A mid-range consumer home-care brand needs a robot that vacuums and mops hard floors and carpets while the household is out or in the room. Its buyers have flats full of furniture, door sills and pets. They complain that such robots leave dirt in room corners, get stuck under sofas and drag wet cloths over rugs.

The robot must find its way, avoid furniture, stay off stairs and return to the brand's existing dock by itself. The owner empties the dust, changes the filter, washes the mop cloth and frees the main brush of hair without tools. Cost matters, but the robot must not feel flimsy when it is lifted or bumped.

A contract maker of small plastic appliances builds it. The shop has no two-material moulding, and its line staff assemble by hand, without shimming or fitting.

| Need | Target or limit |
|---|---|
| Volume | 50,000 a year |
| Plan size | within 400 x 400 mm |
| Height | 110 mm at most |
| Mass, tank full | 4.5 kg at most |
| Supply and running time | 14.8 V nominal; 1.6 h at 45 W |
| Top speed | at least 0.4 m/s |
| Dust held | at least 350 ml |
| Water held | at least 230 ml |
| Suction at the fan | at least 2,500 Pa |
| Room corners | swept to within 25 mm of the apex |
| Door sills | climbs a square 18 mm edge, on wood and on polished tile |
| Furniture contact | sensed below 8 N, front and sides |
| Stairs | stops at the edge, whichever way it travels |
| Carpet | wet cloth held 15 mm clear of the floor |
| Noise | 70 dB(A) at most at 1 m |
| Dock | rear contacts 28 mm apart, 60 mm above the floor, 20 V |
| Safety | IEC 60335-2-2; any laser in class 1 |

**Design reasoning**

**A shape for corners**

The corner target settles the plan. A round robot 350 mm across leaves 175 x 0.414 = 72 mm between its skin and a corner's apex, and one at the 400 mm limit leaves 83. A 350 mm square with corners of radius 92 leaves 38, so a side brush needs to reach only a little past the skin. I put it at the front right, with bristles of 48 mm radius. Its axis is 66 mm from the apex, which leaves 18 unswept. The price is turning room: about the middle of the axles a front corner swings at 218 mm, so the robot must back off a wall before it spins.

Height decides the laser scanner's place. With the body 97 mm high, the scanner's 13.5 mm head on the roof would make 110.5, over the limit. I put it inside, behind a dark window in the bumper. There it sees only part of the room, so a structured-light camera covers the front.

From front to rear the body holds camera, battery and main board; then the cleaning head under the bin, between the wheels; then fan duct, tank and mop. The belly clears the floor by 10.5 mm, and a ramp in front leads it up onto an edge.

**Wheels that follow the floor**

Two driven wheels steer, and a swivelling caster carries the nose. At 4 kg the weight is 39 N. I take the centre of mass 50 mm ahead of the axles, which puts about 12.5 N on each wheel.

Each 72 mm wheel sits on a trailing arm that drops 28 mm. The motor lies on the arm's pivot, so its leads only twist by 30 degrees. Three stages of 12 to 42 teeth give 42.9:1. Two stages would need a last gear of about 79 teeth at module 0.7, whose casing would hang some 5 mm above the floor. With three, it clears 17.

The motor's 6.5 mN m x 42.9 x 0.8 gives 0.22 N m, or 6.1 N of pull a wheel, and 0.6 N m at the driver's limit. At 5,700 rpm the robot does 0.50 m/s.

A tension spring pulls 10 N on a 42.5 mm lever, which is 7.5 N at the tyre. The remaining 5 N rests on a stop. Drive pull lifts the body off that stop only above 5 x 56.7 / 36 = 7.9 N, more than the rated pull. Ribs in the housing and top shell carry a load on the lid down to the arms.

The arm cases are glass-filled nylon, to hold the gear centres. Acetal runs on nylon at the plastic meshes, and the motor pinion is sintered bronze.

**Dirt, air and water**

The roller is 42 mm across with a rubber sleeve 151 long. Its motor drives through a toothed belt and one gear pair, 6.3:1, for 0.07 N m at 1,300 rpm. That is 3.3 N at the vanes; carpet drag has to be tested against it. The head floats on two pins, so the roller can sink 2.4 mm and rise 5.5, and a folded silicone throat follows it. The side brush has 20.8:1 and 0.05 N m, about 1 N at the bristle tips.

Air passes through the bin and its filter to a bought 3,300 Pa blower, then through a foam-lined duct to the rear. A grille with 3.6 mm between its bars covers the fan, which runs only while a Hall switch finds the bin.

A cloth fixed to the underside would wet every rug, so the mop lifts by 21 mm. A crank would be quicker, but between its dead points the motor would have to hold the load. An M4 screw of 0.7 pitch has a lead angle under 4 degrees and holds without current. It gives 20 N, against a pad pressure that I estimate at 5 N. A peristaltic pump meters the water and closes the line when it stops.

**A bumper of three materials**

The window must pass infrared light, so it is polycarbonate. The rims above and below are PC-ABS, which welds to it and takes knocks. An ABS strip closes the underside with eight screws. I allow 0.33% for differing shrinkage: 0.64 mm at the farthest screw, 194 mm from the middle. Two round holes locate the strip, and six slots give 0.7 each way.

Two springs return the bumper, 1.5 N each at rest. They seat its pins in the corners of diamond-shaped windows, so that a push from the side also moves it back into the light forks.

**Making it**

At this volume nearly every plastic piece is injection moulded. A thermoformed shell would save tooling but has no screw bosses or seats. Shells and chassis are ABS with walls of 2 to 3 mm, drafted ribs and cored bosses. Tyres and roller sleeve are moulded alone and stretched on, since the shop can't mould two materials together. The axles, caster stem and guide pins are headed steel, and gaskets are die-cut foam. Motors, blower, pump, scanner, battery and sensors are bought.

**Wiring, assembly and service**

The main board lies flat over the battery, with sockets round its edge. Some that one lead can reach are alike, so each lead is to wear a numbered sleeve, and the board to bear the same number beside its socket; neither is modelled yet. Rear leads run beside the bin well.

Arms, brush drive, head and camera are built on the bench. The chassis takes the mop lift and sensors first, then brush drive, head and arms from above, then blower, duct, rear panel, tank and pump. Camera and main board follow, then the top shell with six screws, the bumper, and the battery from below. Four screws in the front cover reach the battery. Bin, filter, pad and roller come out by hand, but the side brush needs a screwdriver.

**Check against the brief**

- Size: met, 350 x 358 mm with the bristles, and 97 high.
- Mass: not shown; my budget is 4.0 kg against 4.5, to be weighed with a full tank and the side strips.
- Running time: met when new. 14.8 x 5.2 = 77 Wh, and 77 / 45 = 1.7 h; an ageing pack soon uses up that margin, and the buyer has yet to say if 1.6 h must hold then.
- Speed: met, 0.50 m/s.
- Dust: to be tested. 178 x 75 x 31.5 mm less the inlet pipe and the finger recesses in the lid is about 375 ml. Below the pipe's mouth there is room for only about 240, and loose dust above that would fall back when the fan stops, so a flap of 0.3 mm polyurethane film closes the mouth then. It sticks to a ledge along the front, which narrows the mouth from 18 to 14.5 mm. I estimate that 80 Pa of the fan's 3,300 lifts its free edge by 12 mm, and the lid leaves 13. Whether it still opens with 350 ml in the bin, which is nearly full then, and what suction it costs, has to be tested.
- Water: met, about 260 ml, of which some 16 stay below the outlet.
- Suction: met at the fan by its rating, 3,300 Pa; at the floor, to be tested.
- Corners: met, 18 mm with the skin on both walls; 5 mm off each makes it 25.4, so the steering has to keep closer. Along a straight wall the bristles stop 5 mm inside the body's side.
- Sills: to be tested, on wood and on polished tile. First the caster's rounded nose must slide up the edge, which meets it where it is 49 degrees steep. That takes about 21 N at friction of 0.3: more than the 12 rated, but within the 33 at the driver's limit if the tyres grip with friction of just over 0.7. If they slip, it needs a run-up or a flatter nose. An 18 mm edge meets the wheel 60 degrees up, where a plain tread asks for friction of 1.7; friction of 1 climbs only 10.5 mm. So the tread blocks hook the edge. The gaps between them run right across the tyre, since gaps staggered from side to side would keep a straight edge out. They are 6 mm wide and 2.5 deep, and a square edge that reaches the floor of one takes up 2.5 x 2.3 = 5.8 mm of its width. The block above then stands 31.2 - 28.3 = 2.9 mm in over the edge, so that the weight rests on a level face instead of a steep one. Torque is only just enough. With the edge 31 mm ahead of the axles, the centre of mass 50 and the caster 139, each wheel carries 39 x 89 / 108 / 2 = 16 N, and 16 N x 31 mm = 0.50 N m, against 0.6 at the driver's limit; the climb has to be tried with a full tank. Whether the edge drops into a gap while the wheel slips has to be tried too. On hard floors the wheel sinks 0.1 mm at each gap, which may cost noise.
- Furniture contact: met in front up to 93.7 mm, 4.3 N at full travel. A sofa's edge between there and the lid's 97 passes over the bumper unsensed, so the upper rim has to rise. From the side I estimate 6.8 N with friction of 0.3; to be tested. The bumper ends 127 mm behind the front, so along the sides behind it the target is missed. Each side needs a sprung strip from there round the rear corner, which swings out when the robot spins, with a switch that trips below 8 N; its room beside wheel housing, speaker and tank has to be worked out, and it adds parts to buy and fit.
- Stairs: six cliff sensors cover front, flanks and rear; to be tested. From 0.50 m/s the front pair leaves 24 mm to stop the caster short, which takes 4 x 0.25 / 0.048 = 21 N, against 12 rated; a safe speed has to be worked out.
- Carpet: met, the raised pad is 20 mm up.
- Noise and IEC 60335-2-2: to be tested. The laser units are bought as class 1.
- Dock: met for the contacts, 28 mm apart and 60 up, and the charger takes 20 V. Finding the way, and back to the dock, has to be tested.
- Volume: the processes suit 50,000 a year; tooling, unit cost and assembly time have yet to be worked out.
- Feel when lifted or bumped: to be tried on the first mouldings.

Two points stay open. The lower rim may creep by an estimated 0.6 mm; ageing it warm under its springs must show whether it needs ribs. A strip at the top of its scatter has to spring in by about 0.3 mm a side, so its seam must grow from 0.3 to 0.6. The line that reports charging current could put about 14 V on a controller input, so it passes 22 kilohm, and a Schottky diode to the 3.3 V rail holds the input at 3.6 V; (14 - 3.6) / 22 = 0.5 mA is all that flows. There is no emergency stop button: lifting the robot, a cliff signal or the main switch stops it.

I have yet to put the strips for side contact and the higher rim into the model that follows. They hold up its release, since they answer a missed target.

design.py (build123d, millimetres) builds the pieces and their assembly, and ends with product, the parts list, where each made piece names the folder of its shop programs. Its other words: bodies: what moves as one, the first standing still; joins: how the copies of a body hold; joints: a tree, each at 0 in the pose drawn; after: joints that move first; stops: copies that meet at the end of a range; couples: gears, screws, belts and cables; followers: pushed along until they touch; springs: their two ends; cables: drawn only; order: each copy with the way it comes from, and how far; show: about six seconds of the product at work; bends: pressed aside as the other moves; limbs: a latch, tab or flap that bends as part of its piece; yearly: how many are made in a year; spec: the ratings, loads, sizes and flows of such a product; turn: leaves its place by turning; drives: what moves each axis. Part 1 of 4:

FILE: design.py
"""Robot vacuum and mop. Sizes are in the robot's own frame: x across (plus is its left), y back from the front face, z above the floor it drives on."""

import math

from build123d import *


# Moulding
PLATE, WALL, THIN = 3.0, 2.5, 2.0
DRAFT, RIB_DRAFT = 1.0, 0.6
PILOT, CLEAR, BOSS = 2.3, 3.2, 6.4  # for ST2.9 screws
SMALL_PILOT, SMALL_CLEAR, SMALL_BOSS = 1.75, 2.4, 5.0  # for ST2.2 screws
SIDES = (1, -1)  # left, right

# Body
SIZE, CORNER = 350, 92
HALF = SIZE / 2
BELLY_Z, RAMP_Z, SKIRT_Z, DECK_Z = 10.5, 24.5, 27, 29.5
FLOOR_Z, DECK_TOP = BELLY_Z + PLATE, DECK_Z + WALL
BAND_Z0, BAND_Z1, RIM_Z, SHELL_Z, TOP_Z = 36.5, 82, 93.7, 94, 97
LEAN = {SKIRT_Z: 0, BAND_Z0: 0.25, 60: 1.6, BAND_Z1: 4.5, SHELL_Z: 8}  # how far the side stands in, by height
BELLY_X, BELLY_Y0, BELLY_R, RAMP, RAMP_BLEND = 153, 19.5, 72, 14.5, 8
BELLY_Y1, BELLY_REAR_R = 272, 30
DRAIN, DRAIN_D = (97, 246), 4
CROSS_RIBS, LONG_RIBS, RIB_Z = (241, 254), (-68, -40, 24), 24
LEDGE_IN, BUMPER_END, SHELL_START = 15.5, 127.5, 132
SHELL_SCREWS = [(s * x, y) for x, y in ((98, 48), (156.5, 240), (92, 326)) for s in SIDES]
SHELL_SEAT_Z, UPSTAND_Z = 41, 42
SHELL_RIBS_X, SHELL_RIBS_Y = (110, 140), (150, 200, 258, 274)
MAGNETS = [(s * 122, y) for y in (112, 262) for s in SIDES]
GRIP_X, GRIP_Y, GRIP_DEPTH, GRIP_UNDER = 16, (312, 335), 8, 9  # finger recess that reaches under the top cover
RATING_SEAT, WARNING_SEAT = (75, 41), (195.5, 40.2)  # for labels of 74 x 40 and 194.5 x 39.2
PANEL_X, PANEL_Z, PANEL_DEPTH = 74, 76, 9  # rear panel
PANEL_SCREWS, PANEL_SEAT_Z = [(s * 68, 334) for s in SIDES], 36
PANEL_RIBS, GRILLE_X, GRILLE_Z, GRILLE = (-50, 0, 50), range(31, 60, 5), (38.5, 56.5), (3, 15)
CONTACT_X, CONTACT_Z, CONTACT_W, CONTACT_H, CONTACT_T, CONTACT_LEG = 14, 60, 18, 10, 0.5, 7

# Bumper
BUMPER_TRAVEL, BUMPER_FLOAT, BUMPER_SWING = 4, 2, 0.6
STRIP_IN, STRIP_T, STRIP_SCREW_IN = 14.5, 2, 7
STRIP_HOLE, STRIP_SLOT = 2.6, 3.6  # coarse clearance for ST2.2, and its length where slotted
STRIP_POCKET, STRIP_POCKET_L = 4.8, 5.6  # for the screw's head, oval over a slot
SHELF_Z0, SHELF_Z1 = DECK_TOP + 0.3, DECK_TOP + 2.5
FUNNEL, FUNNEL_Z, THROAT, THROAT_Y = (115, 40, 10), 60, (67, 23.5, 3), 10
STOP_PIN, STOP_PIN_D, TONGUE_X = (162, 120), 4.4, (41, 76)
RETURN_X, RETURN_Y0, RETURN_Z, RETURN_D = 58, 7, 38.2, 7  # return springs
BUMP_SWITCH, BUMP_SWITCH_Z, FORK_GAP, FORK_T, FLAG_Y = (72, 31), 44, 10, 6, 20  # the flag cuts the fork's beam after 1.5
SWITCH_PITCH, SWITCH_T, LEVER_PIVOT, LEVER_PRESSED, LEVER_SWING = 6.5, 5.8, (5.2, -4.4), 5.35, 21  # Omron D2F-L: its tip is free at 10 from the holes, and trips at 6.8

# Camera and sensors
CAMERA_Y, CAMERA_Z, BEZEL, CAMERA_DEPTH, OPTIC_PITCH = 9, 62.5, (60.6, 19.4, 3), 17, 14.3
OPTICS = [(k - 1.5) * OPTIC_PITCH for k in range(4)]
CAMERA_POSTS, CAMERA_SEAT_Z = [(s * 36, 31.5) for s in SIDES], 53
CLIFF, CLIFF_EAR, CLIFF_EAR_Z = (22, 7), 15.5, 11
SENSOR_H = CLIFF_EAR_Z + 2
SOCKET_H, CLIFF_SOCKET, EYE_SOCKET = 3.5, -7, 7  # on the sensors
CLIFFS = [(38, 23.7, 28.5, 180), (-38, 23.7, 28.5, 0), (157.5, 84, 29.2, -90), (-157.5, 84, 29.2, -90), (143, 281, 27, 90), (-143, 281, 27, 90)]  # x, y, z, way of the ear
CARPET, CARPET_D, CARPET_Z, CARPET_EAR = (-88, 27), 16, 27.5, 13
EYES, EYE_Z, EYE_AXIS = [(88, 27, 0), (11, 334, 180), (-11, 334, 180)], 43, 4.5  # one finds the dock, and the rear pair steers the robot back onto it
WALL_SENSOR = (-142, 79, -90)
BIN_SENSOR, BIN_SENSOR_Z, BIN_SENSOR_REACH = (-78, 227), 36, 8  # Hall switch under the bin's magnet
SCANNER, SCANNER_Z, SCANNER_EARS = (126, 62), 39, [(101, 61), (133, 87), (120, 37)]
SCANNER_SCREW, SCANNER_SEAT_Z = (136, 60), 22  # in a well of the ramp
SPEAKER, SPEAKER_EAR, SPEAKER_Z = (126, 306), 19, 36.5
MAIN_SWITCH, MAIN_SWITCH_Z = (122, 292), 88.5

# Front cover, caster and battery
COVER_X, COVER_Y, SEAM = 108.5, 78.5, 0.3
COVER_SCREWS = [(s * x, y, z) for x, y, z in ((103.5, 28.5, 23), (101.5, 73, 14.5)) for s in SIDES]  # x, y, seat of the head
POCKET_X0, POCKET_X1, POCKET_Y = 24, 54, 28
CASTER_Y, CASTER_D, CASTER_Z0, CASTER_Z1, TRAIL = 42, 46, 7.3, 23.5, 6
CASTER_ROLLER_D, CASTER_ROLLER_W, CASTER_BAND = 20, 23, 3
STEM_D, STEM_Z, STEM_SHOULDER_Z, STEM_PLAY = 5, 21.5, 26, 0.4
SWIVEL_BUSH, SWIVEL_FLANGE = (4, 6, 10), (8, 1)  # bore, outside, length; diameter, thickness
SWIVEL_Z = STEM_SHOULDER_Z + 0.1
SOCKET_Z = SWIVEL_Z + SWIVEL_BUSH[2]
BATTERY, BATTERY_AT = (135, 37.5, 37.5), (0, 57.3, 38.5)  # 4S2P 18650
WELL_X0, WELL_X1, WELL_Y0, WELL_Y1, WELL_Z = -68.7, 88, 37.4, 77.2, 76
PEDESTAL_X, PEDESTAL_Y, PEDESTAL_Z, BATTERY_LEAD_X, BATTERY_PLUG_X = 45, 58, 35.8, 82, 62

# Boards
PCB = 1.6
MAIN_BOARD, MAIN_BOARD_AT, MAIN_HOLES = (156, 60), (-10, 72, 82.2), [(x, y) for y in (-16, 3) for x in (62, -52)]
VISION_BOARD, VISION_HOLES, VISION_PLUG_X = (58, 18), [(s * OPTIC_PITCH, 0) for s in SIDES], 22.5
BUTTON_BOARD, BUTTON_BOARD_AT, BUTTON_HOLES, BUTTON_X = (64, 14), (0, 30.5, 83), [(s * 20, 0) for s in SIDES], 9
BUTTON_D, BUTTON_PLAY, LAMP_D = 10, 0.4, 3
TACT_H, TACT_BODY, TACT_STEM, TACT_TRAVEL = 7, 3.45, 3.5, 0.3  # C&K PTS645
SOCKETS = {"battery": ("XH", 5, "left", -14.7), "scanner": ("GH", 5, "left", 0.5), "left wheel": ("GH", 7, "left", 13.8),
           "brush": ("GH", 2, "right", -15), "buttons": ("GH", 3, "right", -6.5), "right side": ("GH", 6, "right", 4), "right wheel": ("GH", 7, "right", 17.2),
           "left front": ("GH", 5, "front", 61), "camera": ("GH", 4, "front", 48), "colour": ("FH", 10, "front", -12.5), "right front": ("GH", 5, "front", -42),
           "roller": ("PH", 5, "rear", 60), "fan": ("PH", 4, "rear", 43), "dock": ("PH", 2, "rear", 29), "switch": ("GH", 2, "rear", 19),
           "speaker": ("GH", 3, "rear", 10.5), "lift": ("GH", 5, "rear", -22), "rear sensors": ("GH", 8, "rear", -44), "pump": ("PH", 3, "rear", -60)}
SERIES = {"XH": (2.5, 11.5, 6.1), "PH": (2, 7.6, 5.5), "GH": (1.25, 4.3, 4.3), "FH": (0.5, 5.6, 2)}  # JST, and Hirose FH12 for flat cable: pitch, depth, height

# Wheels. The arm's pieces lie with x along the arm and z outboard, from the case's inner face.
WHEEL_D, TYRE_W, TYRE_X, HUB_D, BLOCKS = 72, 23, 113, 62, 12
MODULE, PINION_TEETH, GEAR_TEETH, SHIFT = 0.7, 12, 42, 0.35
STAGE = MODULE * (PINION_TEETH + GEAR_TEETH) / 2
ARM = 3 * STAGE
PIVOT_Y, PIVOT_Z, DROP = 130.7, WHEEL_D / 2, 28
DROP_ANGLE = math.degrees(math.asin(DROP / ARM))
ARM_X, ARM_R, ARM_T, ARM_DEPTH = 137, 18, 1.9, 12.8
AXLE_FACE, SECOND_FACE, FIRST_FACE, PINION_FACE, GEAR_GAP = 4.8, 2.4, 1.8, 4.2, 0.4  # the teeth widen with the torque
GEAR_Z, END_PLAY, PIN_Z = ARM_T + 0.5, 0.15, (0.05, -1.5)
SECOND_Z = GEAR_Z + AXLE_FACE + GEAR_GAP
FIRST_Z = SECOND_Z + SECOND_FACE + GEAR_GAP
PINION_Z = ARM_DEPTH - GEAR_GAP - PINION_FACE
ARM_SCREWS = [(-12, 0), (38, 19.3), (ARM + 18.2, 6.5)]
SLEEVE_D, JOURNAL_D, TRUNNION_D = 31, 28, 7
HORN_R, HORN_W, HORN_Z0, SPRING_EYE = 44, 8, ARM_DEPTH - 4, 2.4
BAY_X0, BAY_X1, BAY_Y0, BAY_Y1, BAY_LIP_Y = 110, 153.5, 110, 225, 126
HOUSING_SCREWS, LOW_ROOF_Z, HIGH_ROOF_Z = [(120, 101.8), (143, 101.8), (132, 233.2)], 60, 74.5
ANCHOR_Y, SPRING_D, SPRING_WIRE = 204, 9, 0.8
BUMP_RIBS = [PIVOT_Y + ARM - k for k in (1, 8)]  # over the axle: they take a load on the top straight to the wheels
BUSH = (6, 9, 10)  # ISO 2795 bore, outside, length
WHEEL_MOTOR, BRUSH_CAN, ROLLER_MOTOR = (24.4, 31, 7.6, 2, 2.5, 8.5), (24.4, 26, 6.4, 1.5, 2, 8.5), (27.7, 38, 10, 2.3, 2.5, 8)  # can, length, spigot, shaft, thread, its radius
PRESS, KNURL_PRESS, BUSH_PRESS = 0.09, 0.04, 0.06  # interferences in acetal and nylon, under a motor shaft's knurl, and under a bush's
PIN_SEAT, SHAFT_FLAT = 1.985, 0.6  # seat of a 2 mm pin that is trapped at both ends; flat of the wheel motor's shaft

# Side brush
BRUSH, BRUSH_HUB_D, BRUSH_Z0, BRUSH_Z1, BRUSH_R, BRUSH_ANGLE = (-122, 40), 26, 9.5, 19.5, 48, 0
DISH = [(0, 0), (23, 0), (23, BELLY_Z), (15.2, 19), (15, 22), (0, 22)]
BRUSH_MODULE, BRUSH_TEETH = 0.5, (9, 45, 12, 50)
BRUSH_MID = BRUSH_MODULE * (BRUSH_TEETH[2] + BRUSH_TEETH[3]) / 2
BRUSH_MOTOR = BRUSH_MID + BRUSH_MODULE * (BRUSH_TEETH[0] + BRUSH_TEETH[1]) / 2
BRUSH_CASE_Z, BRUSH_CASE_R, BRUSH_CASE_H, BRUSH_SEAT, BRUSH_EARS = 33, 15.4, 10, (1.8, -10.5), [(22, -20), (49, 0)]

# Cleaning head. Its side plates lie with x to the rear, y up and z to the robot's left.
HEAD_X, HEAD_W, HEAD_Y0, HEAD_Y1 = -5, 160, 80, 170.5
HEAD_X0, HEAD_X1 = HEAD_X - HEAD_W / 2, HEAD_X + HEAD_W / 2
HEAD_BAY_X, SADDLE_Z, HEAD_PIVOT, HEAD_STOP, HEAD_PIN_D = 96, 25.2, (178, 22), (156, 21.2), 6
HEAD_SAG, HEAD_FLOAT = 2, 4.5  # the roller sinks 2.4 and rises 5.5
RETAINER_SCREWS = [(102, 167), (102, 189)]
ROLLER, ROLLER_D, ROLLER_L, SLEEVE_L, VANES, SWEEP, TUBE_D = (108, 22), 42, 154.5, 151, 4, 5, 20
CAP_PLAY, ROLLER_TILT = 0.3, 8  # the roller swings out about its drive end
HOOD_R, HOOD_Z, HOOD_PORTS = ROLLER_D / 2 + 1.3, 12.7, [(89.3, 40.7), (136, 17)]
CHIMNEY, CHIMNEY_Z, CHIMNEY_WALL = (-42, 22, 127, 145), 44, 2.8
CUFF_Z, CUFF_SEAT, THROAT_NECK = (40.6, 42.8), 1.6, 1.2  # the throat's groove in the chimney and its hole in the bin well, from the bore
DOG, DOG_PLAY = (7.4, 2.2), 0.3  # the cross that drives the roller: span, width
SIDE_PLATE = [(81, BELLY_Z), (184, BELLY_Z), (184, 30), (168, 46), (85, 46), (81, 40)]
DRIVE_DEPTH, DRIVE_SCREWS = 17, [(84.6, 14.1), (147, 14.1), (171, 33)]
ROLLER_TEETH, BELT_TEETH, BELT_PITCH, BELT_SPAN = 24, (12, 38), 2, 34  # S2M belt of 60 teeth
FLAPS, FLAP_PITCH, LATCH = 9, 18.6, (-31, 13, 202)
PEG_X, PEG_D, PEG_SEAT_Z, FLAP_PEG_Y, STRIP_PEG_Y = [HEAD_X + 2 * FLAP_PITCH * k for k in range(-2, 3)], 2.4, BELLY_Z + 1.1, 82.4, 133
BARB_X, BARB_Z = [HEAD_X + s * 55 for s in SIDES], 25
LATCH_X, LATCH_Y, LATCH_Z, LATCH_W, LATCH_FIN = sum(LATCH[:2]) / 2, 168.3, 30, 24, 2.4  # the latch's spring arm
LOCATORS, LOCATOR_D = [(HEAD_X + s * 60, 160) for s in SIDES], 4

# Air and water
GASKET, GASKET_GAP, THICK_GASKET, FILTER_GAP = 3, 2, 4, 2.7  # foam, free and squeezed
BIN_X, BIN_Y0, BIN_Y1, BIN_WELL_Z, FILTER_Y, FILTER_T = 92, 118, 246, 51, 202, 10
LID_Z, HINGE_ROOM, HOOK_ROOM, HOOK_Y, HOOK_Z, HOOK_W = SHELL_Z - WALL, 4.6, 7.4, BIN_Y1 - 3, 76, 16
HINGE, HINGE_X, KNUCKLE_R, RIM_LAND = (BIN_Y0 + 2.2, 86.8), (68, 77, 82), 2.1, 1
KEY_X, KEY_Z, BIN_MAGNET = 30, 82, (BIN_SENSOR[0] + BIN_SENSOR_REACH, BIN_SENSOR[1])
BIN_Z0, BIN_Z1 = BIN_WELL_Z + WALL + GASKET_GAP, LID_Z - GASKET_GAP
FILTER_W, FILTER_H = 2 * BIN_X - 6.8, BIN_Z1 - BIN_Z0 - WALL
FAN, FAN_D, FAN_Z0, FAN_Z1, FAN_NECK_Z, FAN_PORT = (56, 220), 72, 30, 45, 48.3, 30
FAN_EARS = [(15, 220), (89.5, 196.5), (87.5, 246.5)]
DUCT, DUCT_Z, DUCT_SCREWS, DUCT_SEAT_Z = (27, 63, 268, 340), 47.5, [(22, 325), (68, 290)], 36
TANK, TANK_Z0, TANK_Z1, TANK_SCREWS, FILLER = (-134, -29, 250, 315), 36, 84, [(-110, 245), (-55, 320)], (-52, 296)
NECK_Z, PLUG_TAB, SPILL_X = TANK_Z1 + 7.5, 12, -78
PUMP, PUMP_Z, PUMP_SCREWS, HOSE_Z, HOSE_X, NOZZLE_Y = (-32, 216), 28, [(-52, 216), (-12, 216)], 39.5, (-43, -21), 292
HOSE_D, HOSE_BORE, HOSE_TAIL = 5, 3, 3.5
MOP_X, MOP_Y0, MOP_Y1, MOP_RAMP, PAD_Z, PAD_T, LIFT_Y, LIFT_ROOF_Z = 125, 275, 336, 3.2, 20, 3, 302, 55
MOP_LIFT = PAD_Z + 1  # the last millimetre takes 5 N off the sprung wheels and puts it on the pad; the same springs let it ride over an edge
GUIDES, GUIDE_D, GUIDE_Z = [(s * 79, 324) for s in SIDES], 5, (33.5, 54)
TAPE, TAPE_Y, DRIP_X = (180, 10, 1), (284.5, 318), range(-105, 106, 30)


def polar(at, r, angle):
    return at[0] + r * math.cos(math.radians(angle)), at[1] + r * math.sin(math.radians(angle))


ARC_CENTRE = (HALF - CORNER, CORNER)
STRIP_SCREWS = [(s * x, y) for x, y in ((34, STRIP_SCREW_IN), polar(ARC_CENTRE, CORNER - STRIP_SCREW_IN, -81), polar(ARC_CENTRE, CORNER - STRIP_SCREW_IN, -35),
    (HALF - STRIP_SCREW_IN, 104)) for s in SIDES]
IDLER = polar(ROLLER, MODULE * (PINION_TEETH + ROLLER_TEETH) / 2, 35)
BELT_ANGLE = 3
HEAD_MOTOR = polar(IDLER, BELT_SPAN, BELT_ANGLE)
HORN_LEAN = DROP_ANGLE / 2
HORN_EYE = polar((PIVOT_Y, PIVOT_Z), HORN_R, 90 - HORN_LEAN)
HORN_X = ARM_X + (HORN_Z0 + ARM_DEPTH) / 2
DROP_SWITCH_Z = LOW_ROOF_Z + 4.6
SPRING_Y0, SPRING_Y1 = HORN_EYE[0] + SPRING_EYE / 2, ANCHOR_Y - SPRING_EYE / 2  # where the hooks bear


def horn_reach(z):
    """How far behind the pivot the horn's rear edge is at full drop, at the height z."""
    return (z - PIVOT_Z) * math.tan(math.radians(HORN_LEAN)) + HORN_W / 2 / math.cos(math.radians(HORN_LEAN))


# The switch stands behind the horn, which presses the lever's tip at full drop and trips it 2 before: a threshold of 20 leaves it alone.
DROP_SWITCH = (HORN_X - 4.5, PIVOT_Y + horn_reach(DROP_SWITCH_Z + SWITCH_T - 1) + LEVER_PRESSED)


# Sketches and features. A drafted feature has its size at z0 and narrows toward z1.
def outline(points, r=0):
    """A polygon with rounded corners; a point may carry its own radius."""
    with BuildSketch() as sketch:
        flat = [p[:2] for p in points]
        turn = sum(a[0] * b[1] - a[1] * b[0] for a, b in zip(flat, flat[1:] + flat[:1]))
        Polygon(*flat[:: 1 if turn > 0 else -1], align=None)
        for p in points:
            if radius := p[2] if len(p) > 2 else r:
                fillet(sketch.vertices().sort_by_distance((*p[:2], 0))[0], radius)
    return sketch.face()


def rect(x0, x1, y0, y1, r=0):
    return outline([(x0, y0), (x1, y0), (x1, y1), (x0, y1)], r)


def centred(w, h, r=0):
    return rect(-w / 2, w / 2, -h / 2, h / 2, r)


def disc(x, y, d):
    return Face(Wire.make_circle(d / 2, Plane((x, y, 0))))


def stadium(a, b, d):
    with BuildSketch() as sketch:
        with Locations(((a[0] + b[0]) / 2, (a[1] + b[1]) / 2)):
            SlotCenterToCenter(math.dist(a, b), d, rotation=math.degrees(math.atan2(b[1] - a[1], b[0] - a[0])))
    return sketch.face()


def hexagon(across):
    return outline([polar((0, 0), across / math.sqrt(3), 60 * k) for k in range(6)])


def cross(span, width):
    a, b = span / 2, width / 2
    return outline([tuple((Rot(0, 0, 90 * k) * Pos(*p)).position)[:2] for k in range(4) for p in ((a, -b), (a, b), (b, b))])


def curved(*path):
    """A closed profile: a point is a corner, a pair of points an arc through the first to the second."""
    edges, here = [], path[0]
    for step in (*path[1:], path[0]):
        arc = isinstance(step[0], tuple)
        there = step[1] if arc else step
        if math.dist(here, there) > 1e-6:
            edges.append(Edge.make_three_point_arc(here, *step) if arc else Edge.make_line(here, there))
        here = there
    return Face(Wire(edges))


def shrunk(face, by):
    return Face(face.outer_wire().offset_2d(-by, kind=Kind.INTERSECTION)) if by else face


def tiers(*rows):
    """A ruled loft through (sketch, z) rows."""
    return Solid.make_loft([Pos(0, 0, z) * face.outer_wire() for face, z in rows], ruled=True)


def pad(face, z0, z1, draft=0.0):
    if draft:
        return tiers((face, z0), (shrunk(face, abs(z1 - z0) * math.tan(math.radians(draft))), z1))
    return Solid.extrude(Pos(0, 0, z0) * face, (0, 0, z1 - z0))


def box(x0, x1, y0, y1, z0, z1, r=0, draft=0.0):
    (x0, x1), (y0, y1), lean = sorted((x0, x1)), sorted((y0, y1)), abs(z1 - z0) * math.tan(math.radians(draft))
    if not draft:
        return pad(rect(x0, x1, y0, y1, r), z0, z1)
    return tiers((rect(x0, x1, y0, y1, r), z0), (rect(x0 + lean, x1 - lean, y0 + lean, y1 - lean, r and r - lean), z1))


def post(x, y, d, z0, z1, draft=0.0):
    plane, h = Plane((x, y, z0), x_dir=(1, 0, 0), z_dir=(0, 0, z1 - z0)), abs(z1 - z0)
    return Solid.make_cone(d / 2, d / 2 - h * math.tan(math.radians(draft)), h, plane) if draft else Solid.make_cylinder(d / 2, h, plane)


def rod(a, b, d):
    return Solid.make_cylinder(d / 2, math.dist(a, b), Plane(a, z_dir=Vector(b) - Vector(a)))


def turned(*profile, at=(0, 0)):
    """A (radius, z) profile revolved about z."""
    return Pos(*at) * Solid.revolve(Plane.XZ * curved(*profile), 360, Axis.Z)


def across(face, x0, x1):
    """A (y, z) profile extruded along x."""
    return Solid.extrude(Plane.YZ.offset(x0) * face, (x1 - x0, 0, 0))


def bore(x, y, d, z0, z1, lead=0.3):
    """A hole from z0 with a lead-in chamfer there."""
    way = math.copysign(lead, z1 - z0)
    return turned((0, z0), (d / 2 + lead, z0), (d / 2, z0 + way), (d / 2, z1), (0, z1), at=(x, y))


def pilot(x, y, d, z0, z1, lead=0.3):
    """A drafted hole for a tapping screw, with its size 4 below the mouth z0."""
    way, r = math.copysign(lead, z1 - z0), lambda depth: d / 2 + (4 - depth) * math.tan(math.radians(RIB_DRAFT))
    return turned((0, z0), (r(lead) + lead, z0), (r(lead), z0 + way), (r(abs(z1 - z0)), z1), (0, z1), at=(x, y))


def waisted(x, y, d, z0, z1):
    """A hole formed by two drafted pins that meet in its middle."""
    r = d / 2 + abs(z1 - z0) / 2 * math.tan(math.radians(RIB_DRAFT))
    return turned((0, z0), (r, z0), (d / 2, (z0 + z1) / 2), (r, z1), (0, z1), at=(x, y))


def boss(x, y, z0, z1, d=BOSS):
    """A screw boss with its size at its free end z1."""
    return post(x, y, d, z1, z0, -RIB_DRAFT)


def hook(x, half, y, way, root, catch, t, barb=1):
    """A snap arm, t thick, with its inner face at y. Its square barb stands out along way beyond the height catch."""
    up = math.copysign(1, catch - root)
    end, lean = catch + up * 3, abs(catch - root) * math.tan(math.radians(RIB_DRAFT))
    profile = [(y - way * lean, root), (y - way * (t + lean), root), (y - way * (t - 0.05), end), (y - way * 0.1, end), (y + way * barb, catch + up * 0.6),
               (y + way * barb, catch), (y, catch)]
    return across(outline(profile), x - half, x + half) & box(x - half, x + half, y - 4, y + 4, root, end, draft=RIB_DRAFT)


def hook_window(x, half, y, way, root, catch, width):
    """The way of the steel that forms a barb."""
    return box(x - half, x + half, y, y + way * width, catch, root, draft=-RIB_DRAFT)


def join(*features):
    add(list(features))


def cut(*features):
    add(list(features), mode=Mode.SUBTRACT)


def keep(feature):
    add(feature, mode=Mode.INTERSECT)


def ring(d0, d1, z0, z1):
    return turned((d0 / 2, z0), (d1 / 2, z0), (d1 / 2, z1), (d0 / 2, z1))


def plan(inset, narrow=0):
    return rect(-HALF + inset + narrow, HALF - inset - narrow, inset, SIZE - inset, CORNER - inset)


def swept(profile, x0, x1, y0, y1, r):
    """An (outward, z) profile swept round a rounded rectangle."""
    parts, halves = [], ((x1 - x0) / 2, (y1 - y0) / 2)
    for k in range(4):
        half, straight = halves[k % 2], halves[1 - k % 2] - r
        section = Plane.XZ * Pos(half, 0) * profile
        side = Solid.extrude(Pos(0, -straight) * section, (0, 2 * straight, 0))
        corner = Solid.revolve(Pos(0, straight) * section, 90, Axis((half - r, straight, 0), (0, 0, 1)))
        parts += [Pos((x0 + x1) / 2, (y0 + y1) / 2) * Rot(0, 0, 90 * k) * part for part in (side, corner)]
    return parts[0].fuse(*parts[1:], glue=True).solid()


def round_body(*profile):
    """An (inset, z) profile swept round the body's rounded square."""
    return swept(curved(*profile).mirror(Plane.YZ), -HALF, HALF, 0, SIZE, CORNER)


def band(inset, down=False):
    """The crowned part of the side, as steps of a profile."""
    low, mid, high = ((LEAN[z] + inset, z) for z in (BAND_Z0, 60, BAND_Z1))
    return (high, (mid, low)) if down else (low, (mid, high))


def belly(t, top):
    """The underside with its ramp, t inside the skin."""
    edge = lambda k: outline([(s * (BELLY_X - k), y, r - k)
        for s, y, r in ((-1, BELLY_Y0 + k, BELLY_R), (1, BELLY_Y0 + k, BELLY_R), (1, BELLY_Y1 - k, BELLY_REAR_R), (-1, BELLY_Y1 - k, BELLY_REAR_R))])
    body = tiers((edge(RAMP + 0.4 * t), BELLY_Z + t), (edge(t), RAMP_Z + 0.43 * t), (edge(t - 0.02 * (top - RAMP_Z)), top))
    return body.fillet(RAMP_BLEND - t, body.edges().group_by(Axis.Z)[0])


def dish(t):
    """The hollow that the side brush turns in, t larger."""
    return turned(*[(r + t * (1.36 if z <= BELLY_Z else 1) if r else 0, z + t * (z > 20) + 0.4 * t * (BELLY_Z < z <= 20)) for r, z in DISH], at=BRUSH)


def spur(m, teeth, shift=0.0, phase=0.0, addendum=1.0, backlash=0.08):
    """Involute teeth of 20 degrees; one points along x, turned on by phase pitches."""
    pitch, angle = m * teeth / 2, math.radians(20)
    base, tip, root = pitch * math.cos(angle), pitch + m * (addendum + shift), pitch - m * (1.25 - shift)
    involute = lambda a: math.tan(a) - a
    half = lambda r: math.degrees((m * (math.pi / 2 + 2 * shift * math.tan(angle)) - backlash) / (2 * pitch) + involute(angle) - involute(math.acos(min(base / r, 1))))
    foot = base if base - root > 0.25 else root
    mid, path = (max(foot, base) + tip) / 2, []
    for k in range(teeth):
        at = lambda r, way: polar((0, 0), r, (k + phase) * 360 / teeth + way * half(r))
        path += [at(root, -1), at(foot, -1), (at(mid, -1), at(tip, -1)), at(tip, 1), (at(mid, 1), at(foot, 1)), at(root, 1)]
    return curved(*path)


def pulley_radius(teeth):
    return teeth * BELT_PITCH / math.tau - 0.254


def toothed(teeth):
    """An S2M pulley: grooves 1.34 wide and 0.82 deep, for belt teeth of 1.3 by 0.76."""
    r, path = pulley_radius(teeth), []
    for k in range(teeth):
        at = lambda depth, half: polar((0, 0), r - depth, 360 * k / teeth + math.degrees(math.asin(half / (r - depth))))
        path += [at(0, -0.67), (at(0.42, -0.53), at(0.82, -0.22)), at(0.82, 0.22), (at(0.42, 0.53), at(0, 0.67))]
    return curved(*path)


# Chassis and covers
def wheel_opening(s):
    lip = [(BAY_X0, BAY_LIP_Y), (ARM_X - 1.5, BAY_LIP_Y), (ARM_X - 1.5, BAY_Y0)]
    return pad(outline([(s * x, y) for x, y in (*lip, (BAY_X1, BAY_Y0), (BAY_X1, BAY_Y1), (BAY_X0, BAY_Y1))]), BELLY_Z, PIVOT_Z + 1, -RIB_DRAFT)


def head_outline():
    rear, ears = HEAD_Y1 + 1, HEAD_PIVOT[0] + 8
    return outline([(-HEAD_BAY_X, COVER_Y + SEAM), (HEAD_BAY_X, COVER_Y + SEAM), (HEAD_BAY_X, ears), (HEAD_X1 - 2, ears), (HEAD_X1 - 2, rear),
                    (LATCH[1] + 2, rear), (LATCH[1] + 2, LATCH[2] + 3),
                    (LATCH[0] - 2, LATCH[2] + 3), (LATCH[0] - 2, rear), (HEAD_X0 + 2, rear), (HEAD_X0 + 2, ears), (-HEAD_BAY_X, ears)])


def head_opening():
    return pad(head_outline(), BELLY_Z, DECK_Z, -RIB_DRAFT)


def saddle(y, z, d, top, x0, x1):
    """A seat for a journal along x, open upward."""
    r, flare = d / 2, 0.05 * (top + 1 - z)
    return across(curved((y - r, z), ((y, z - r), (y + r, z)), (y + r + flare, top + 1), (y - r - flare, top + 1)), x0, x1)


def pin_window(s):
    """A diamond. The springs seat the bumper's pin in its front corner, and a push from the side rides it back along a flank."""
    half = BUMPER_FLOAT + 0.1
    centre, reach = (s * STOP_PIN[0], STOP_PIN[1] + half), half + STOP_PIN_D / math.sqrt(2)
    return pad(outline([polar(centre, reach, 90 * k) for k in range(4)], 1.8), DECK_Z - 1, DECK_TOP + 1)


def cliff_place(x, y, z, way):
    return Pos(x, y, z) * Rot(0, 0, way)


def chassis_bosses():
    """x, y, top and root of each ST2.9 boss."""
    both = lambda points: [(s * x, y) for x, y in points for s in SIDES]
    brush_ears = [(BRUSH[0] - v, BRUSH[1] + u) for u, v in BRUSH_EARS]
    groups = [(SHELL_SCREWS, SHELL_SEAT_Z), (PANEL_SCREWS, PANEL_SEAT_Z), (CAMERA_POSTS, CAMERA_SEAT_Z), (both(HOUSING_SCREWS), PIVOT_Z),
              (both(RETAINER_SCREWS), SADDLE_Z), (SCANNER_EARS, SCANNER_Z),
              (brush_ears, BRUSH_CASE_Z + BRUSH_CASE_H - WALL), (FAN_EARS, FAN_Z0 - 3), (DUCT_SCREWS, DUCT_SEAT_Z), (TANK_SCREWS, TANK_Z0),
              (PUMP_SCREWS, PUMP_Z), ([e[:2] for e in (*EYES, WALL_SENSOR)], EYE_Z), ([BIN_SENSOR], BIN_SENSOR_Z),
              ([(CARPET[0], CARPET[1] + CARPET_EAR)], CARPET_Z + CLIFF_EAR_Z), ([(SPEAKER[0] + s * SPEAKER_EAR, SPEAKER[1]) for s in SIDES], SPEAKER_Z),
              *[([polar(c[:2], CLIFF_EAR, c[3])], c[2] + CLIFF_EAR_Z) for c in CLIFFS]]

    def root(x, y):
        if abs(x) < COVER_X and y < COVER_Y or abs(x) > BELLY_X and y < SHELL_START:
            return DECK_Z + 1
        if abs(x) > BELLY_X or y > BELLY_Y1:
            return SKIRT_Z + 1
        inside = min(BELLY_X - abs(x), BELLY_R - math.hypot(max(abs(x) - BELLY_X + BELLY_R, 0), max(BELLY_Y0 + BELLY_R - y, 0)))
        return FLOOR_Z + max(RAMP + 2 - inside, 0)

    return [(x, y, top, root(x, y)) for points, top in groups for x, y in points]


def make_chassis():
    bosses = chassis_bosses()
    in_tub = [b for b in bosses if b[3] < SKIRT_Z]
    board_posts = [(MAIN_BOARD_AT[0] + x, MAIN_BOARD_AT[1] + y) for x, y in MAIN_HOLES]
    switch_posts = [(s * BUMP_SWITCH[0] + k * SWITCH_PITCH / 2, BUMP_SWITCH[1]) for s in SIDES for k in SIDES]
    upstand = Compound([box(s * (PANEL_X + 4), s * (HALF + 2), SHELL_START + 6, SIZE + 2, DECK_Z, 50, draft=DRAFT) for s in SIDES])
    with BuildPart() as room:
        add(belly(PLATE, DECK_TOP + 1))
        cut(box(-COVER_X - SEAM - WALL, COVER_X + SEAM + WALL, 0, COVER_Y + SEAM + WALL, BELLY_Z, DECK_TOP + 2, draft=RIB_DRAFT), dish(WALL))
        add(box(-HEAD_BAY_X - 0.2, HEAD_BAY_X + 0.2, WELL_Y1 + 2.3, ROLLER[0], DECK_Z, DECK_TOP + 1))
    with BuildPart() as walls:
        join(*[box(s * (BAY_X0 - 3), s * (BAY_X1 + 3), BAY_Y0 - 3, BAY_Y1 + 3, BELLY_Z, PIVOT_Z, 2, RIB_DRAFT) for s in SIDES],
             pad(shrunk(head_outline(), -3.2), BELLY_Z, SADDLE_Z, RIB_DRAFT))
        join(*[boss(x, y, BELLY_Z, top) for x, y, top, _ in in_tub], boss(*SCANNER_SCREW, BELLY_Z, SCANNER_SEAT_Z + THIN, 11))
        join(*[box(-BELLY_X, BELLY_X, y - 1, y + 1, BELLY_Z, RIB_Z, draft=RIB_DRAFT) for y in CROSS_RIBS],
             *[box(x - 1, x + 1, HEAD_Y1 + 2, BELLY_Y1, BELLY_Z, RIB_Z, draft=RIB_DRAFT) for x in LONG_RIBS])
        keep(belly(1, 50).fuse(box(-HALF, HALF, 0, SHELL_START + 1, DECK_Z + 1, 50), box(-HALF, HALF, SHELL_START + 1, SIZE, SKIRT_Z + 1, 50)))
    with BuildPart() as part:
        # belly, the plate over the mop, and the ledge whose tongues, ears and blocks stop the bumper's rim
        extrude(Pos(0, 0, DECK_Z) * plan(LEDGE_IN), WALL)
        keep(box(-HALF, HALF, 0, SHELL_START + WALL, 0, 50))
        join(pad(plan(WALL + SEAM), SKIRT_Z, DECK_Z) & box(-HALF, HALF, SHELL_START, SIZE, 0, 50), belly(0, DECK_Z),
             post(*BRUSH, 16.4, DECK_Z, DISH[-1][1], RIB_DRAFT))
        for s in SIDES:
            join(box(s * TONGUE_X[0], s * TONGUE_X[1], WALL + 0.1 + BUMPER_TRAVEL, LEDGE_IN + 1, DECK_Z, DECK_TOP),
                 box(s * 155, s * (HALF - WALL - 0.1 - BUMPER_FLOAT), 112, SHELL_START + WALL, DECK_Z, DECK_TOP),
                 box(s * 155, s * 163, 64, 97.5, DECK_Z, DECK_TOP),
                 box(s * 158, s * 168, BUMPER_END + BUMPER_TRAVEL, SHELL_START + WALL - 0.1, DECK_TOP - 0.5, SHELF_Z1 + 0.5, draft=RIB_DRAFT))
        cut(room.part, box(-PANEL_X - SEAM, PANEL_X + SEAM, SIZE - PANEL_DEPTH - SEAM, SIZE, DECK_Z, 0, draft=-RIB_DRAFT))
        add(round_body((3.4, DECK_Z), (5.8, DECK_Z), (5.6, UPSTAND_Z), (3.6, UPSTAND_Z)) & upstand)
        add(walls.part)
        # seat of the front cover, battery well and side brush dish
        add(box(WELL_X0 - 2.4, WELL_X1 + 2.4, WELL_Y0 - 2.4, WELL_Y1 + 2.3, DECK_Z, WELL_Z + WALL, 4, RIB_DRAFT))
        cut(box(-COVER_X - SEAM, COVER_X + SEAM, 0, COVER_Y + SEAM, DECK_Z, 0, draft=-RIB_DRAFT),
            box(WELL_X0, WELL_X1, WELL_Y0, WELL_Y1, DECK_Z, WELL_Z, 1.6, RIB_DRAFT), dish(0))
        cut(head_opening(), *map(wheel_opening, SIDES))
        join(*[box(BATTERY[0] / 2 + 0.6, BATTERY[0] / 2 + 2.8, y, y + way * 12, WELL_Z + 1, BATTERY_AT[2], draft=RIB_DRAFT)
               for y, way in ((WELL_Y0 - 1, 1), (WELL_Y1 + 1, -1))])
        for s in SIDES:
            cut(box(s * BAY_X0, s * ARM_X, BAY_Y0, BAY_LIP_Y + 2, FLOOR_Z, PIVOT_Z + 1, draft=-RIB_DRAFT),
                saddle(PIVOT_Y, PIVOT_Z, JOURNAL_D + 0.4, PIVOT_Z, s * 104, s * 112),
                saddle(PIVOT_Y, PIVOT_Z, TRUNNION_D + 0.4, PIVOT_Z, s * (BAY_X1 - 1), s * (BAY_X1 + 4)),
                saddle(*HEAD_PIVOT, HEAD_PIN_D + 0.4, SADDLE_Z, s * 95, s * 100),
                saddle(HEAD_STOP[0], HEAD_STOP[1] + 0.3 - (HEAD_PIVOT[0] - HEAD_STOP[0]) * math.sin(math.radians(HEAD_SAG)), HEAD_PIN_D - 0.4, SADDLE_Z, s * 95,
                       s * 100))
        # bosses, the mop lift's tower and guides, and the return springs' seats
        join(*[boss(x, y, root, top) for x, y, top, root in bosses if root > SKIRT_Z],
             *[boss(x, y, WELL_Z + 1, MAIN_BOARD_AT[2], SMALL_BOSS) for x, y in board_posts],
             *[boss(x, y, DECK_Z + 1, BUMP_SWITCH_Z, SMALL_BOSS) for x, y in switch_posts],
             *[boss(x, y, DECK_Z + 1, seat + THIN, 6) for x, y, seat in COVER_SCREWS])
        join(*[box(x - 3, x + 3, y + 1, WELL_Y0 - 1, DECK_Z + 1, CAMERA_SEAT_Z - 0.5, draft=RIB_DRAFT) for x, y in CAMERA_POSTS])
        join(*[boss(x, y, DECK_Z + 1, DECK_TOP + 3, 6) for x, y, _ in COVER_SCREWS[:2]], post(0, LIFT_Y, 18.6, SKIRT_Z + 1, LIFT_ROOF_Z + THIN, DRAFT),
             *[boss(x, y, root, top, d) for x, y in GUIDES for root, top, d in ((SKIRT_Z + 1, GUIDE_Z[0] + WALL, 13.4), (GUIDE_Z[0] + 1, GUIDE_Z[1], 10))],
             post(HOSE_X[1], NOZZLE_Y, 9, DECK_Z - 1, DECK_TOP),
             *[box(x - 0.8, x + 0.8, 278, 312, SKIRT_Z + 1, TANK_Z0 - THIN, draft=RIB_DRAFT) for x in (-120, -85, -45)])
        for s in SIDES:
            join(*[box(s * RETURN_X + k * 3.7, s * RETURN_X + k * 5.3, 27, WELL_Y0 - 1, DECK_Z + 1, RETURN_Z + 3, draft=RIB_DRAFT) for k in SIDES],
                 box(s * RETURN_X - 0.8, s * RETURN_X + 0.8, 27, WELL_Y0 - 1, DECK_Z + 1, RETURN_Z - RETURN_D / 2))
        cut(*[pilot(x, y, PILOT, top, root) for x, y, top, root in bosses], *[pilot(x, y, PILOT, seat + THIN, DECK_TOP + 3.5) for x, y, seat in COVER_SCREWS],
            *[pilot(x, y, SMALL_PILOT, MAIN_BOARD_AT[2], WELL_Z + 0.7) for x, y in board_posts],
            *[pilot(x, y, SMALL_PILOT, BUMP_SWITCH_Z, BUMP_SWITCH_Z - 9) for x, y in switch_posts])
        # openings for sensors, leads, sound and water
        cut(*[cliff_place(*c) * pad(centred(CLIFF[0] + 0.5, CLIFF[1] + 0.5), -0.1, 5) for c in CLIFFS], post(*CARPET, CARPET_D + 0.5, DECK_Z - 1, DECK_TOP + 1),
            post(*BRUSH, 12.3, 20, DECK_TOP + 1, -RIB_DRAFT),
            Pos(BATTERY_LEAD_X, BATTERY_AT[1]) * pad(centred(9, 17, 2), WELL_Z - 1, WELL_Z + 4),
            post(HOSE_X[1], NOZZLE_Y, HOSE_D - 0.4, SKIRT_Z - 1, DECK_TOP + 1),
            *[post(*polar((SPEAKER[0] + 5, SPEAKER[1] + 2), 5.5 * (k < 6), 60 * k), 3.6, SKIRT_Z - 1, DECK_TOP) for k in range(7)],
            *map(pin_window, SIDES), post(*DRAIN, DRAIN_D, BELLY_Z - 1, FLOOR_Z + 1),
            post(*SCANNER_SCREW, 6.8, SCANNER_SEAT_Z, 0, -DRAFT), post(*SCANNER_SCREW, CLEAR, SCANNER_SEAT_Z - 1, SCANNER_SEAT_Z + 3))
        cut(post(0, LIFT_Y, 14.2, SKIRT_Z, LIFT_ROOF_Z, DRAFT), post(0, LIFT_Y, 4.6, LIFT_ROOF_Z - 1, LIFT_ROOF_Z + 3),
            *[post(0, LIFT_Y + s * 4.5, 1.8, LIFT_ROOF_Z - 1, LIFT_ROOF_Z + 3) for s in SIDES],
            *[post(x, y, 9.2, GUIDE_Z[0], SKIRT_Z - 1, -DRAFT) for x, y in GUIDES])
        # one guide is round, and the other a slot that takes up the spacing's scatter
        x, y = GUIDES[1]
        cut(bore(*GUIDES[0], GUIDE_D + 0.2, GUIDE_Z[1], GUIDE_Z[0]), pad(stadium((x - 0.3, y), (x + 0.3, y), GUIDE_D + 0.2), *GUIDE_Z))
    return part.part


def make_front_cover():
    top = DECK_Z - 0.2
    skin = belly(0, top) & box(-COVER_X, COVER_X, 0, COVER_Y, top, 0, draft=RIB_DRAFT)
    with BuildPart() as room:
        add(belly(2.2, top + 1))
        keep(box(-COVER_X + THIN, COVER_X - THIN, 0, COVER_Y - THIN, top + 1, 0, draft=RIB_DRAFT))
        cut(dish(2.2), post(0, CASTER_Y, CASTER_D + 7, 0, CASTER_Z1 + 3, RIB_DRAFT), post(*CARPET, 24.6, 0, top + 2, RIB_DRAFT),
            *[post(x, y, 12.4, 0, seat + THIN, RIB_DRAFT) for x, y, seat in COVER_SCREWS],
            *[box(s * (POCKET_X0 - 2.4), s * (POCKET_X1 + 2.4), 0, POCKET_Y + 3, 0, top + 2, draft=RIB_DRAFT) for s in SIDES])
        cut(box(-POCKET_X0, POCKET_X0, 0, BELLY_Y0 + 3, 0, top + 2, draft=RIB_DRAFT))
    with BuildPart() as part:
        join(skin, post(0, CASTER_Y, CASTER_D + 6.6, top, CASTER_Z1 - 0.5, DRAFT) & box(-30, 30, 0, BELLY_Y0 + 1, 0, top),
             *[box(s * (POCKET_X0 - 1), s * (POCKET_X1 + 2), BELLY_Y0 - 2, BELLY_Y0 + 1, top, RAMP_Z + 0.5, draft=DRAFT) for s in SIDES])
        cut(room.part, dish(0))
        # caster pocket with the seat of the swivel's bush; pedestals under the battery
        join(post(0, CASTER_Y, 14, CASTER_Z1 + 2, top), post(0, CASTER_Y, 8.9, top - 1, SOCKET_Z - 0.2, RIB_DRAFT),
             *[post(s * PEDESTAL_X, PEDESTAL_Y, 20, BELLY_Z + 1, PEDESTAL_Z, RIB_DRAFT) for s in SIDES])
        cut(post(0, CASTER_Y, CASTER_D + 2.6, CASTER_Z1 + 0.8, 0, -RIB_DRAFT), post(0, CASTER_Y, 10, SWIVEL_Z + SWIVEL_FLANGE[1], 20, -DRAFT),
            bore(0, CASTER_Y, SWIVEL_BUSH[1] - BUSH_PRESS, SWIVEL_Z + SWIVEL_FLANGE[1], SOCKET_Z + 1),
            *[post(s * PEDESTAL_X, PEDESTAL_Y, 16, BELLY_Z + 2.2, PEDESTAL_Z + 1, -DRAFT) for s in SIDES])
        # windows of the cliff and carpet sensors, and screw wells
        for s in SIDES:
            cut(box(s * POCKET_X0, s * POCKET_X1, BELLY_Y0 + 0.3, POCKET_Y, top, 0, draft=-RIB_DRAFT),
                box(s * (POCKET_X0 + 0.4), s * (POCKET_X1 - 0.4), POCKET_Y - 2, POCKET_Y + 1.2, 20.5, 0, draft=-RIB_DRAFT))
        cut(post(*CARPET, 19.4, top, 0, -RIB_DRAFT), post(*CARPET, 21.6, 16, 0, -RIB_DRAFT),
            box(CARPET[0] - 7.5, CARPET[0] + 7.5, 0, CARPET[1], top, 0, draft=-RIB_DRAFT))
        cut(*[post(x, y, 6.8, seat, 0, -DRAFT) for x, y, seat in COVER_SCREWS], *[post(x, y, CLEAR, seat - 1, seat + 3) for x, y, seat in COVER_SCREWS],
            *[post(x, y, 6.8, seat + THIN, top + 1, -DRAFT) for x, y, seat in COVER_SCREWS])
    return part.part


def chimney_outline(out=0):
    x0, x1, y0, y1 = CHIMNEY
    return rect(x0 - out, x1 + out, y0 - out, y1 + out, 3 + out)


def panel_notch():
    return box(-PANEL_X - SEAM, PANEL_X + SEAM, SIZE - 20, SIZE + 5, PANEL_Z + SEAM, SKIRT_Z - 1, draft=-RIB_DRAFT)


def shell_front():
    return box(-HALF - 5, HALF + 5, -5, SHELL_START, SHELL_Z + 1, SKIRT_Z - 1, draft=-RIB_DRAFT)

def make_top_shell():
    under, edge = SHELL_Z - PLATE, 19.5
    well = lambda t, z: box(-BIN_X - SEAM - t, BIN_X + SEAM + t, BIN_Y0 - SEAM - t, BIN_Y1 + SEAM + t, SHELL_Z, z, 7.5 + t, DRAFT)
    filling = lambda d: stadium(FILLER, (FILLER[0] - PLUG_TAB, FILLER[1]), d)
    button_posts = [(BUTTON_BOARD_AT[0] + x, BUTTON_BOARD_AT[1] + y) for x, y in BUTTON_HOLES]
    with BuildPart() as part:
        add(round_body((0, SKIRT_Z), *band(0), (LEAN[SHELL_Z], SHELL_Z), (edge + 1, SHELL_Z), (edge + 1, under), (LEAN[SHELL_Z] + 1.9, under),
                       *band(WALL, down=True), (WALL, SKIRT_Z)))
        cut(shell_front(), panel_notch())
        extrude(Pos(0, 0, under) * plan(edge), PLATE)
        add(round_body((edge, under), (edge + 0.1, under - 6), (edge + 1.7, under - 6), (edge + 1.8, under)) & box(-HALF, HALF, 0, SHELL_START, under, 0,
            draft=RIB_DRAFT))
        for s in SIDES:
            join(*[box(s * x - 1, s * x + 1, 64, SHELL_RIBS_Y[-1], under + 1, under - 5, draft=DRAFT) for x in SHELL_RIBS_X])
        join(*[box(-SHELL_RIBS_X[1] - 6, SHELL_RIBS_X[1] + 6, y - 1, y + 1, under + 1, under - 4.5, draft=DRAFT) for y in SHELL_RIBS_Y])
        join(*[box(x - 1.1, x + 1.1, SIZE - PANEL_DEPTH - 9, SIZE - PANEL_DEPTH, under + 1, PANEL_Z - 4, draft=RIB_DRAFT) for x in PANEL_RIBS])
        join(*[box(s * (ARM_X - 9), s * (ARM_X + 3.4), y - 1, y + 1, under + 1, HIGH_ROOF_Z + 2.4, draft=RIB_DRAFT) for s in SIDES for y in BUMP_RIBS])
        # finger recess, filling dish with the gutter that leads an overflow outside, bin well, screw wells, and pockets of magnets and main switch
        join(box(-GRIP_X - WALL, GRIP_X + WALL, GRIP_Y[0] - WALL, GRIP_Y[1] + WALL, SHELL_Z, SHELL_Z - GRIP_DEPTH - WALL, 5 + WALL, DRAFT),
             pad(filling(49), SHELL_Z, TANK_Z1 + GASKET_GAP, DRAFT),
             box(SPILL_X - 4.5, SPILL_X + 4.5, FILLER[1], SIZE - LEAN[SHELL_Z] - 0.4, under + 1, under - WALL, draft=DRAFT))
        join(well(PLATE, BIN_WELL_Z), *[post(x, y, 12.4, SHELL_Z, SHELL_SEAT_Z, DRAFT) for x, y in SHELL_SCREWS],
             *[post(x, y, 16, SHELL_Z, under - 3, DRAFT) for x, y in MAGNETS], *[post(x, y, 12, under, under - 6, DRAFT) for x, y in MAGNETS],
             Pos(*MAIN_SWITCH) * box(-15.5, 15.5, -12.5, 12.5, SHELL_Z, MAIN_SWITCH_Z - THIN, 4, DRAFT),
             *[boss(x, y, under + 1, BUTTON_BOARD_AT[2] + PCB, SMALL_BOSS) for x, y in button_posts])
        cut(well(0, BIN_WELL_Z + WALL), *[post(x, y, 8.4, SHELL_Z, SHELL_SEAT_Z + WALL, DRAFT) for x, y in SHELL_SCREWS],
            *[post(x, y, 11.8, SHELL_Z, SHELL_Z - 3.2, DRAFT) for x, y in MAGNETS],
            Pos(*MAIN_SWITCH) * box(-13, 13, -10, 10, SHELL_Z, MAIN_SWITCH_Z, 1.5, DRAFT),
            *[pilot(x, y, SMALL_PILOT, BUTTON_BOARD_AT[2] + PCB, under) for x, y in button_posts])
        cut(*[post(x, y, CLEAR, SHELL_SEAT_Z - 1, SHELL_SEAT_Z + 4) for x, y in SHELL_SCREWS], *[post(x, y, 8.1, SHELL_Z, SHELL_Z - 6.2) for x, y in MAGNETS],
            Pos(*MAIN_SWITCH) * box(-9.46, 9.46, -6.35, 6.35, 80, SHELL_Z),
            pad(chimney_outline(THROAT_NECK), BIN_WELL_Z, BIN_Z0), post(*FAN, FAN_PORT, BIN_WELL_Z - 1, BIN_Z0),
            pad(filling(44), SHELL_Z, TANK_Z1 + GASKET_GAP + THIN, DRAFT), post(*FILLER, 23, TANK_Z1, TOP_Z),
            box(SPILL_X - 2, SPILL_X + 2, FILLER[1], SIZE, SHELL_Z, under + 0.3, draft=DRAFT), box(-GRIP_X, GRIP_X, *GRIP_Y, SHELL_Z, SHELL_Z - GRIP_DEPTH, 5, DRAFT),
            *[post(s * BUTTON_X, BUTTON_BOARD_AT[1], BUTTON_D + 0.4, under - 1, TOP_Z) for s in SIDES],
            post(*BUTTON_BOARD_AT[:2], LAMP_D + 0.1, under - 1, TOP_Z))
        # a grille with gaps of 3.6 over the fan, the bin's feet, and the ribs that stop a bin which is turned round
        join(*[Pos(*FAN) * pad(bar, BIN_WELL_Z, BIN_WELL_Z + WALL) for bar in (centred(FAN_PORT + 1, 1.4), *(Pos(5 * k, 0) * centred(1.4, FAN_PORT + 1) for k in range(-2, 3)))],
             *[post(s * (BIN_X - 9), y, 3, BIN_WELL_Z + 1, BIN_Z0 - 0.1) for s in SIDES for y in (BIN_Y0 + 13, BIN_Y1 - 16)],
             *[box(s * KEY_X - 1.2, s * KEY_X + 1.2, BIN_Y1 - HOOK_ROOM + 0.5, BIN_Y1 + 1.5, BIN_WELL_Z + 1, KEY_Z, draft=RIB_DRAFT) for s in SIDES])
        cut(Pos(0, 82) * pad(centred(*WARNING_SEAT, 2), SHELL_Z - 0.3, TOP_Z), Pos(40, 285) * pad(centred(*RATING_SEAT, 2), SHELL_Z - 0.3, TOP_Z))
    return part.part


def make_top_cover():
    with BuildPart() as part:
        extrude(Pos(0, 0, SHELL_Z) * plan(LEAN[SHELL_Z] + 3), TOP_Z - SHELL_Z)
        fillet(part.edges().group_by(Axis.Z)[-1], 1.8)
        join(*[post(x, y, 11.2, SHELL_Z, SHELL_Z - 3, DRAFT) for x, y in MAGNETS])
        cut(*[post(x, y, 8.1, SHELL_Z - 3.2, SHELL_Z - 0.2) for x, y in MAGNETS],
            *[post(s * BUTTON_X, BUTTON_BOARD_AT[1], BUTTON_D + 0.5, SHELL_Z - 1, TOP_Z + 1) for s in SIDES])
        # finger notch, and windows of the main switch and the lamp
        cut(box(-GRIP_X, GRIP_X, GRIP_Y[0] + GRIP_UNDER, SIZE, SHELL_Z - 1, TOP_Z + 1, 5), Pos(*MAIN_SWITCH) * box(-13, 13, -10, 10, SHELL_Z - 1, TOP_Z + 1, 2),
            post(*BUTTON_BOARD_AT[:2], LAMP_D + 0.5, SHELL_Z - 1, TOP_Z + 1))
    return part.part


def make_button():
    seat, collar, r = BUTTON_BOARD_AT[2] + PCB + TACT_H, SHELL_Z - PLATE - BUTTON_PLAY, TACT_STEM / 2 - 0.08
    with BuildPart() as part:
        add(turned((0, TOP_Z - 2), (0.8, TOP_Z - 2), (0.86, seat), (r, seat), (r, seat - 1.6), (r + 0.25, seat - 2), (2.6, seat - 2), (2.67, TOP_Z - 2),
                   (3.7, TOP_Z - 2), (3.77, collar - 1.3), (6.2, collar - 1.3), (6.2, collar), (BUTTON_D / 2, collar), (BUTTON_D / 2 - 0.1, TOP_Z - 0.3),
                   (4.5, TOP_Z), (0, TOP_Z)))
        cut(box(-0.6, 0.6, -3, 3, seat - 2, TOP_Z - 2, draft=RIB_DRAFT))  # the slit sleeve springs over the switch's stem
    return part.part


def ear(x0, x1, y0, y1, parting, front, back):
    """A lug in line with the pull, drafted both ways from the parting."""
    return [box(x0, x1, y0, y1, parting, end, draft=RIB_DRAFT) for end in (front, back)]


def make_rear_panel():  # its face is at z = 0, and y is the height above the floor
    with BuildPart() as part:
        add(box(-PANEL_X, PANEL_X, SKIRT_Z, PANEL_Z, PANEL_DEPTH, 0, 3, DRAFT))
        cut(box(-PANEL_X + THIN, PANEL_X - THIN, SKIRT_Z + THIN, PANEL_Z - THIN, PANEL_DEPTH, 2.4, 1, DRAFT))
        for x, y in PANEL_SCREWS:
            join(*ear(x - 4.5, x + 4.5, PANEL_SEAT_Z, PANEL_SEAT_Z + WALL, PANEL_DEPTH, SIZE - y + 4, PANEL_DEPTH - 0.5),
                 box(x - 4.4, x + 4.4, PANEL_SEAT_Z + 0.1, PANEL_SEAT_Z + WALL - 0.1, PANEL_DEPTH, 1, draft=-RIB_DRAFT))
            cut(rod((x, PANEL_SEAT_Z - 1, SIZE - y), (x, PANEL_SEAT_Z + 4, SIZE - y), CLEAR))
        for s in SIDES:
            cut(*[Pos(s * x, z) * pad(centred(*GRILLE, 1.4), -1, 3) for x in GRILLE_X for z in GRILLE_Z],
                Pos(s * CONTACT_X, CONTACT_Z) * pad(centred(CONTACT_W + 0.4, CONTACT_H + 0.4), -1, CONTACT_T + 0.1))
            cut(*[Pos(s * CONTACT_X + k * (CONTACT_W / 2 - 0.45), CONTACT_Z) * pad(centred(1.3, CONTACT_H + 0.4), -1, 3) for k in SIDES])
        cut(*[post(x, EYE_Z + EYE_AXIS, 5.6, -1, 3) for x, _, _ in EYES[1:]])
    return part.part


def make_charging_contact():
    w, t, r = CONTACT_W / 2, CONTACT_T, CONTACT_T
    arc = lambda s, radius: polar((s * (w - t - r), t + r), radius, -90 + s * 45)
    with BuildPart() as part:
        section = curved((-w, CONTACT_LEG), (-w, t + r), (arc(-1, t + r), (-w + t + r, 0)), (w - t - r, 0), (arc(1, t + r), (w, t + r)), (w, CONTACT_LEG),
                         (w - t, CONTACT_LEG), (w - t, t + r),
                         (arc(1, r), (w - t - r, t)), (-w + t + r, t), (arc(-1, r), (-w + t, t + r)), (-w + t, CONTACT_LEG))
        extrude(Plane.XZ * section, CONTACT_H / 2, both=True)
        cut(*[rod((-w - 1, 0, CONTACT_LEG - 2), (w + 1, 0, CONTACT_LEG - 2), 1.5)])
    return part.part


# Bumper
def bumper_span():
    return box(-HALF - 1, HALF + 1, -1, BUMPER_END, 0, TOP_Z)


def funnel_gap(z0, z1):
    return box(-FUNNEL[0] / 2 - 4, FUNNEL[0] / 2 + 4, -1, 20, z0, z1)
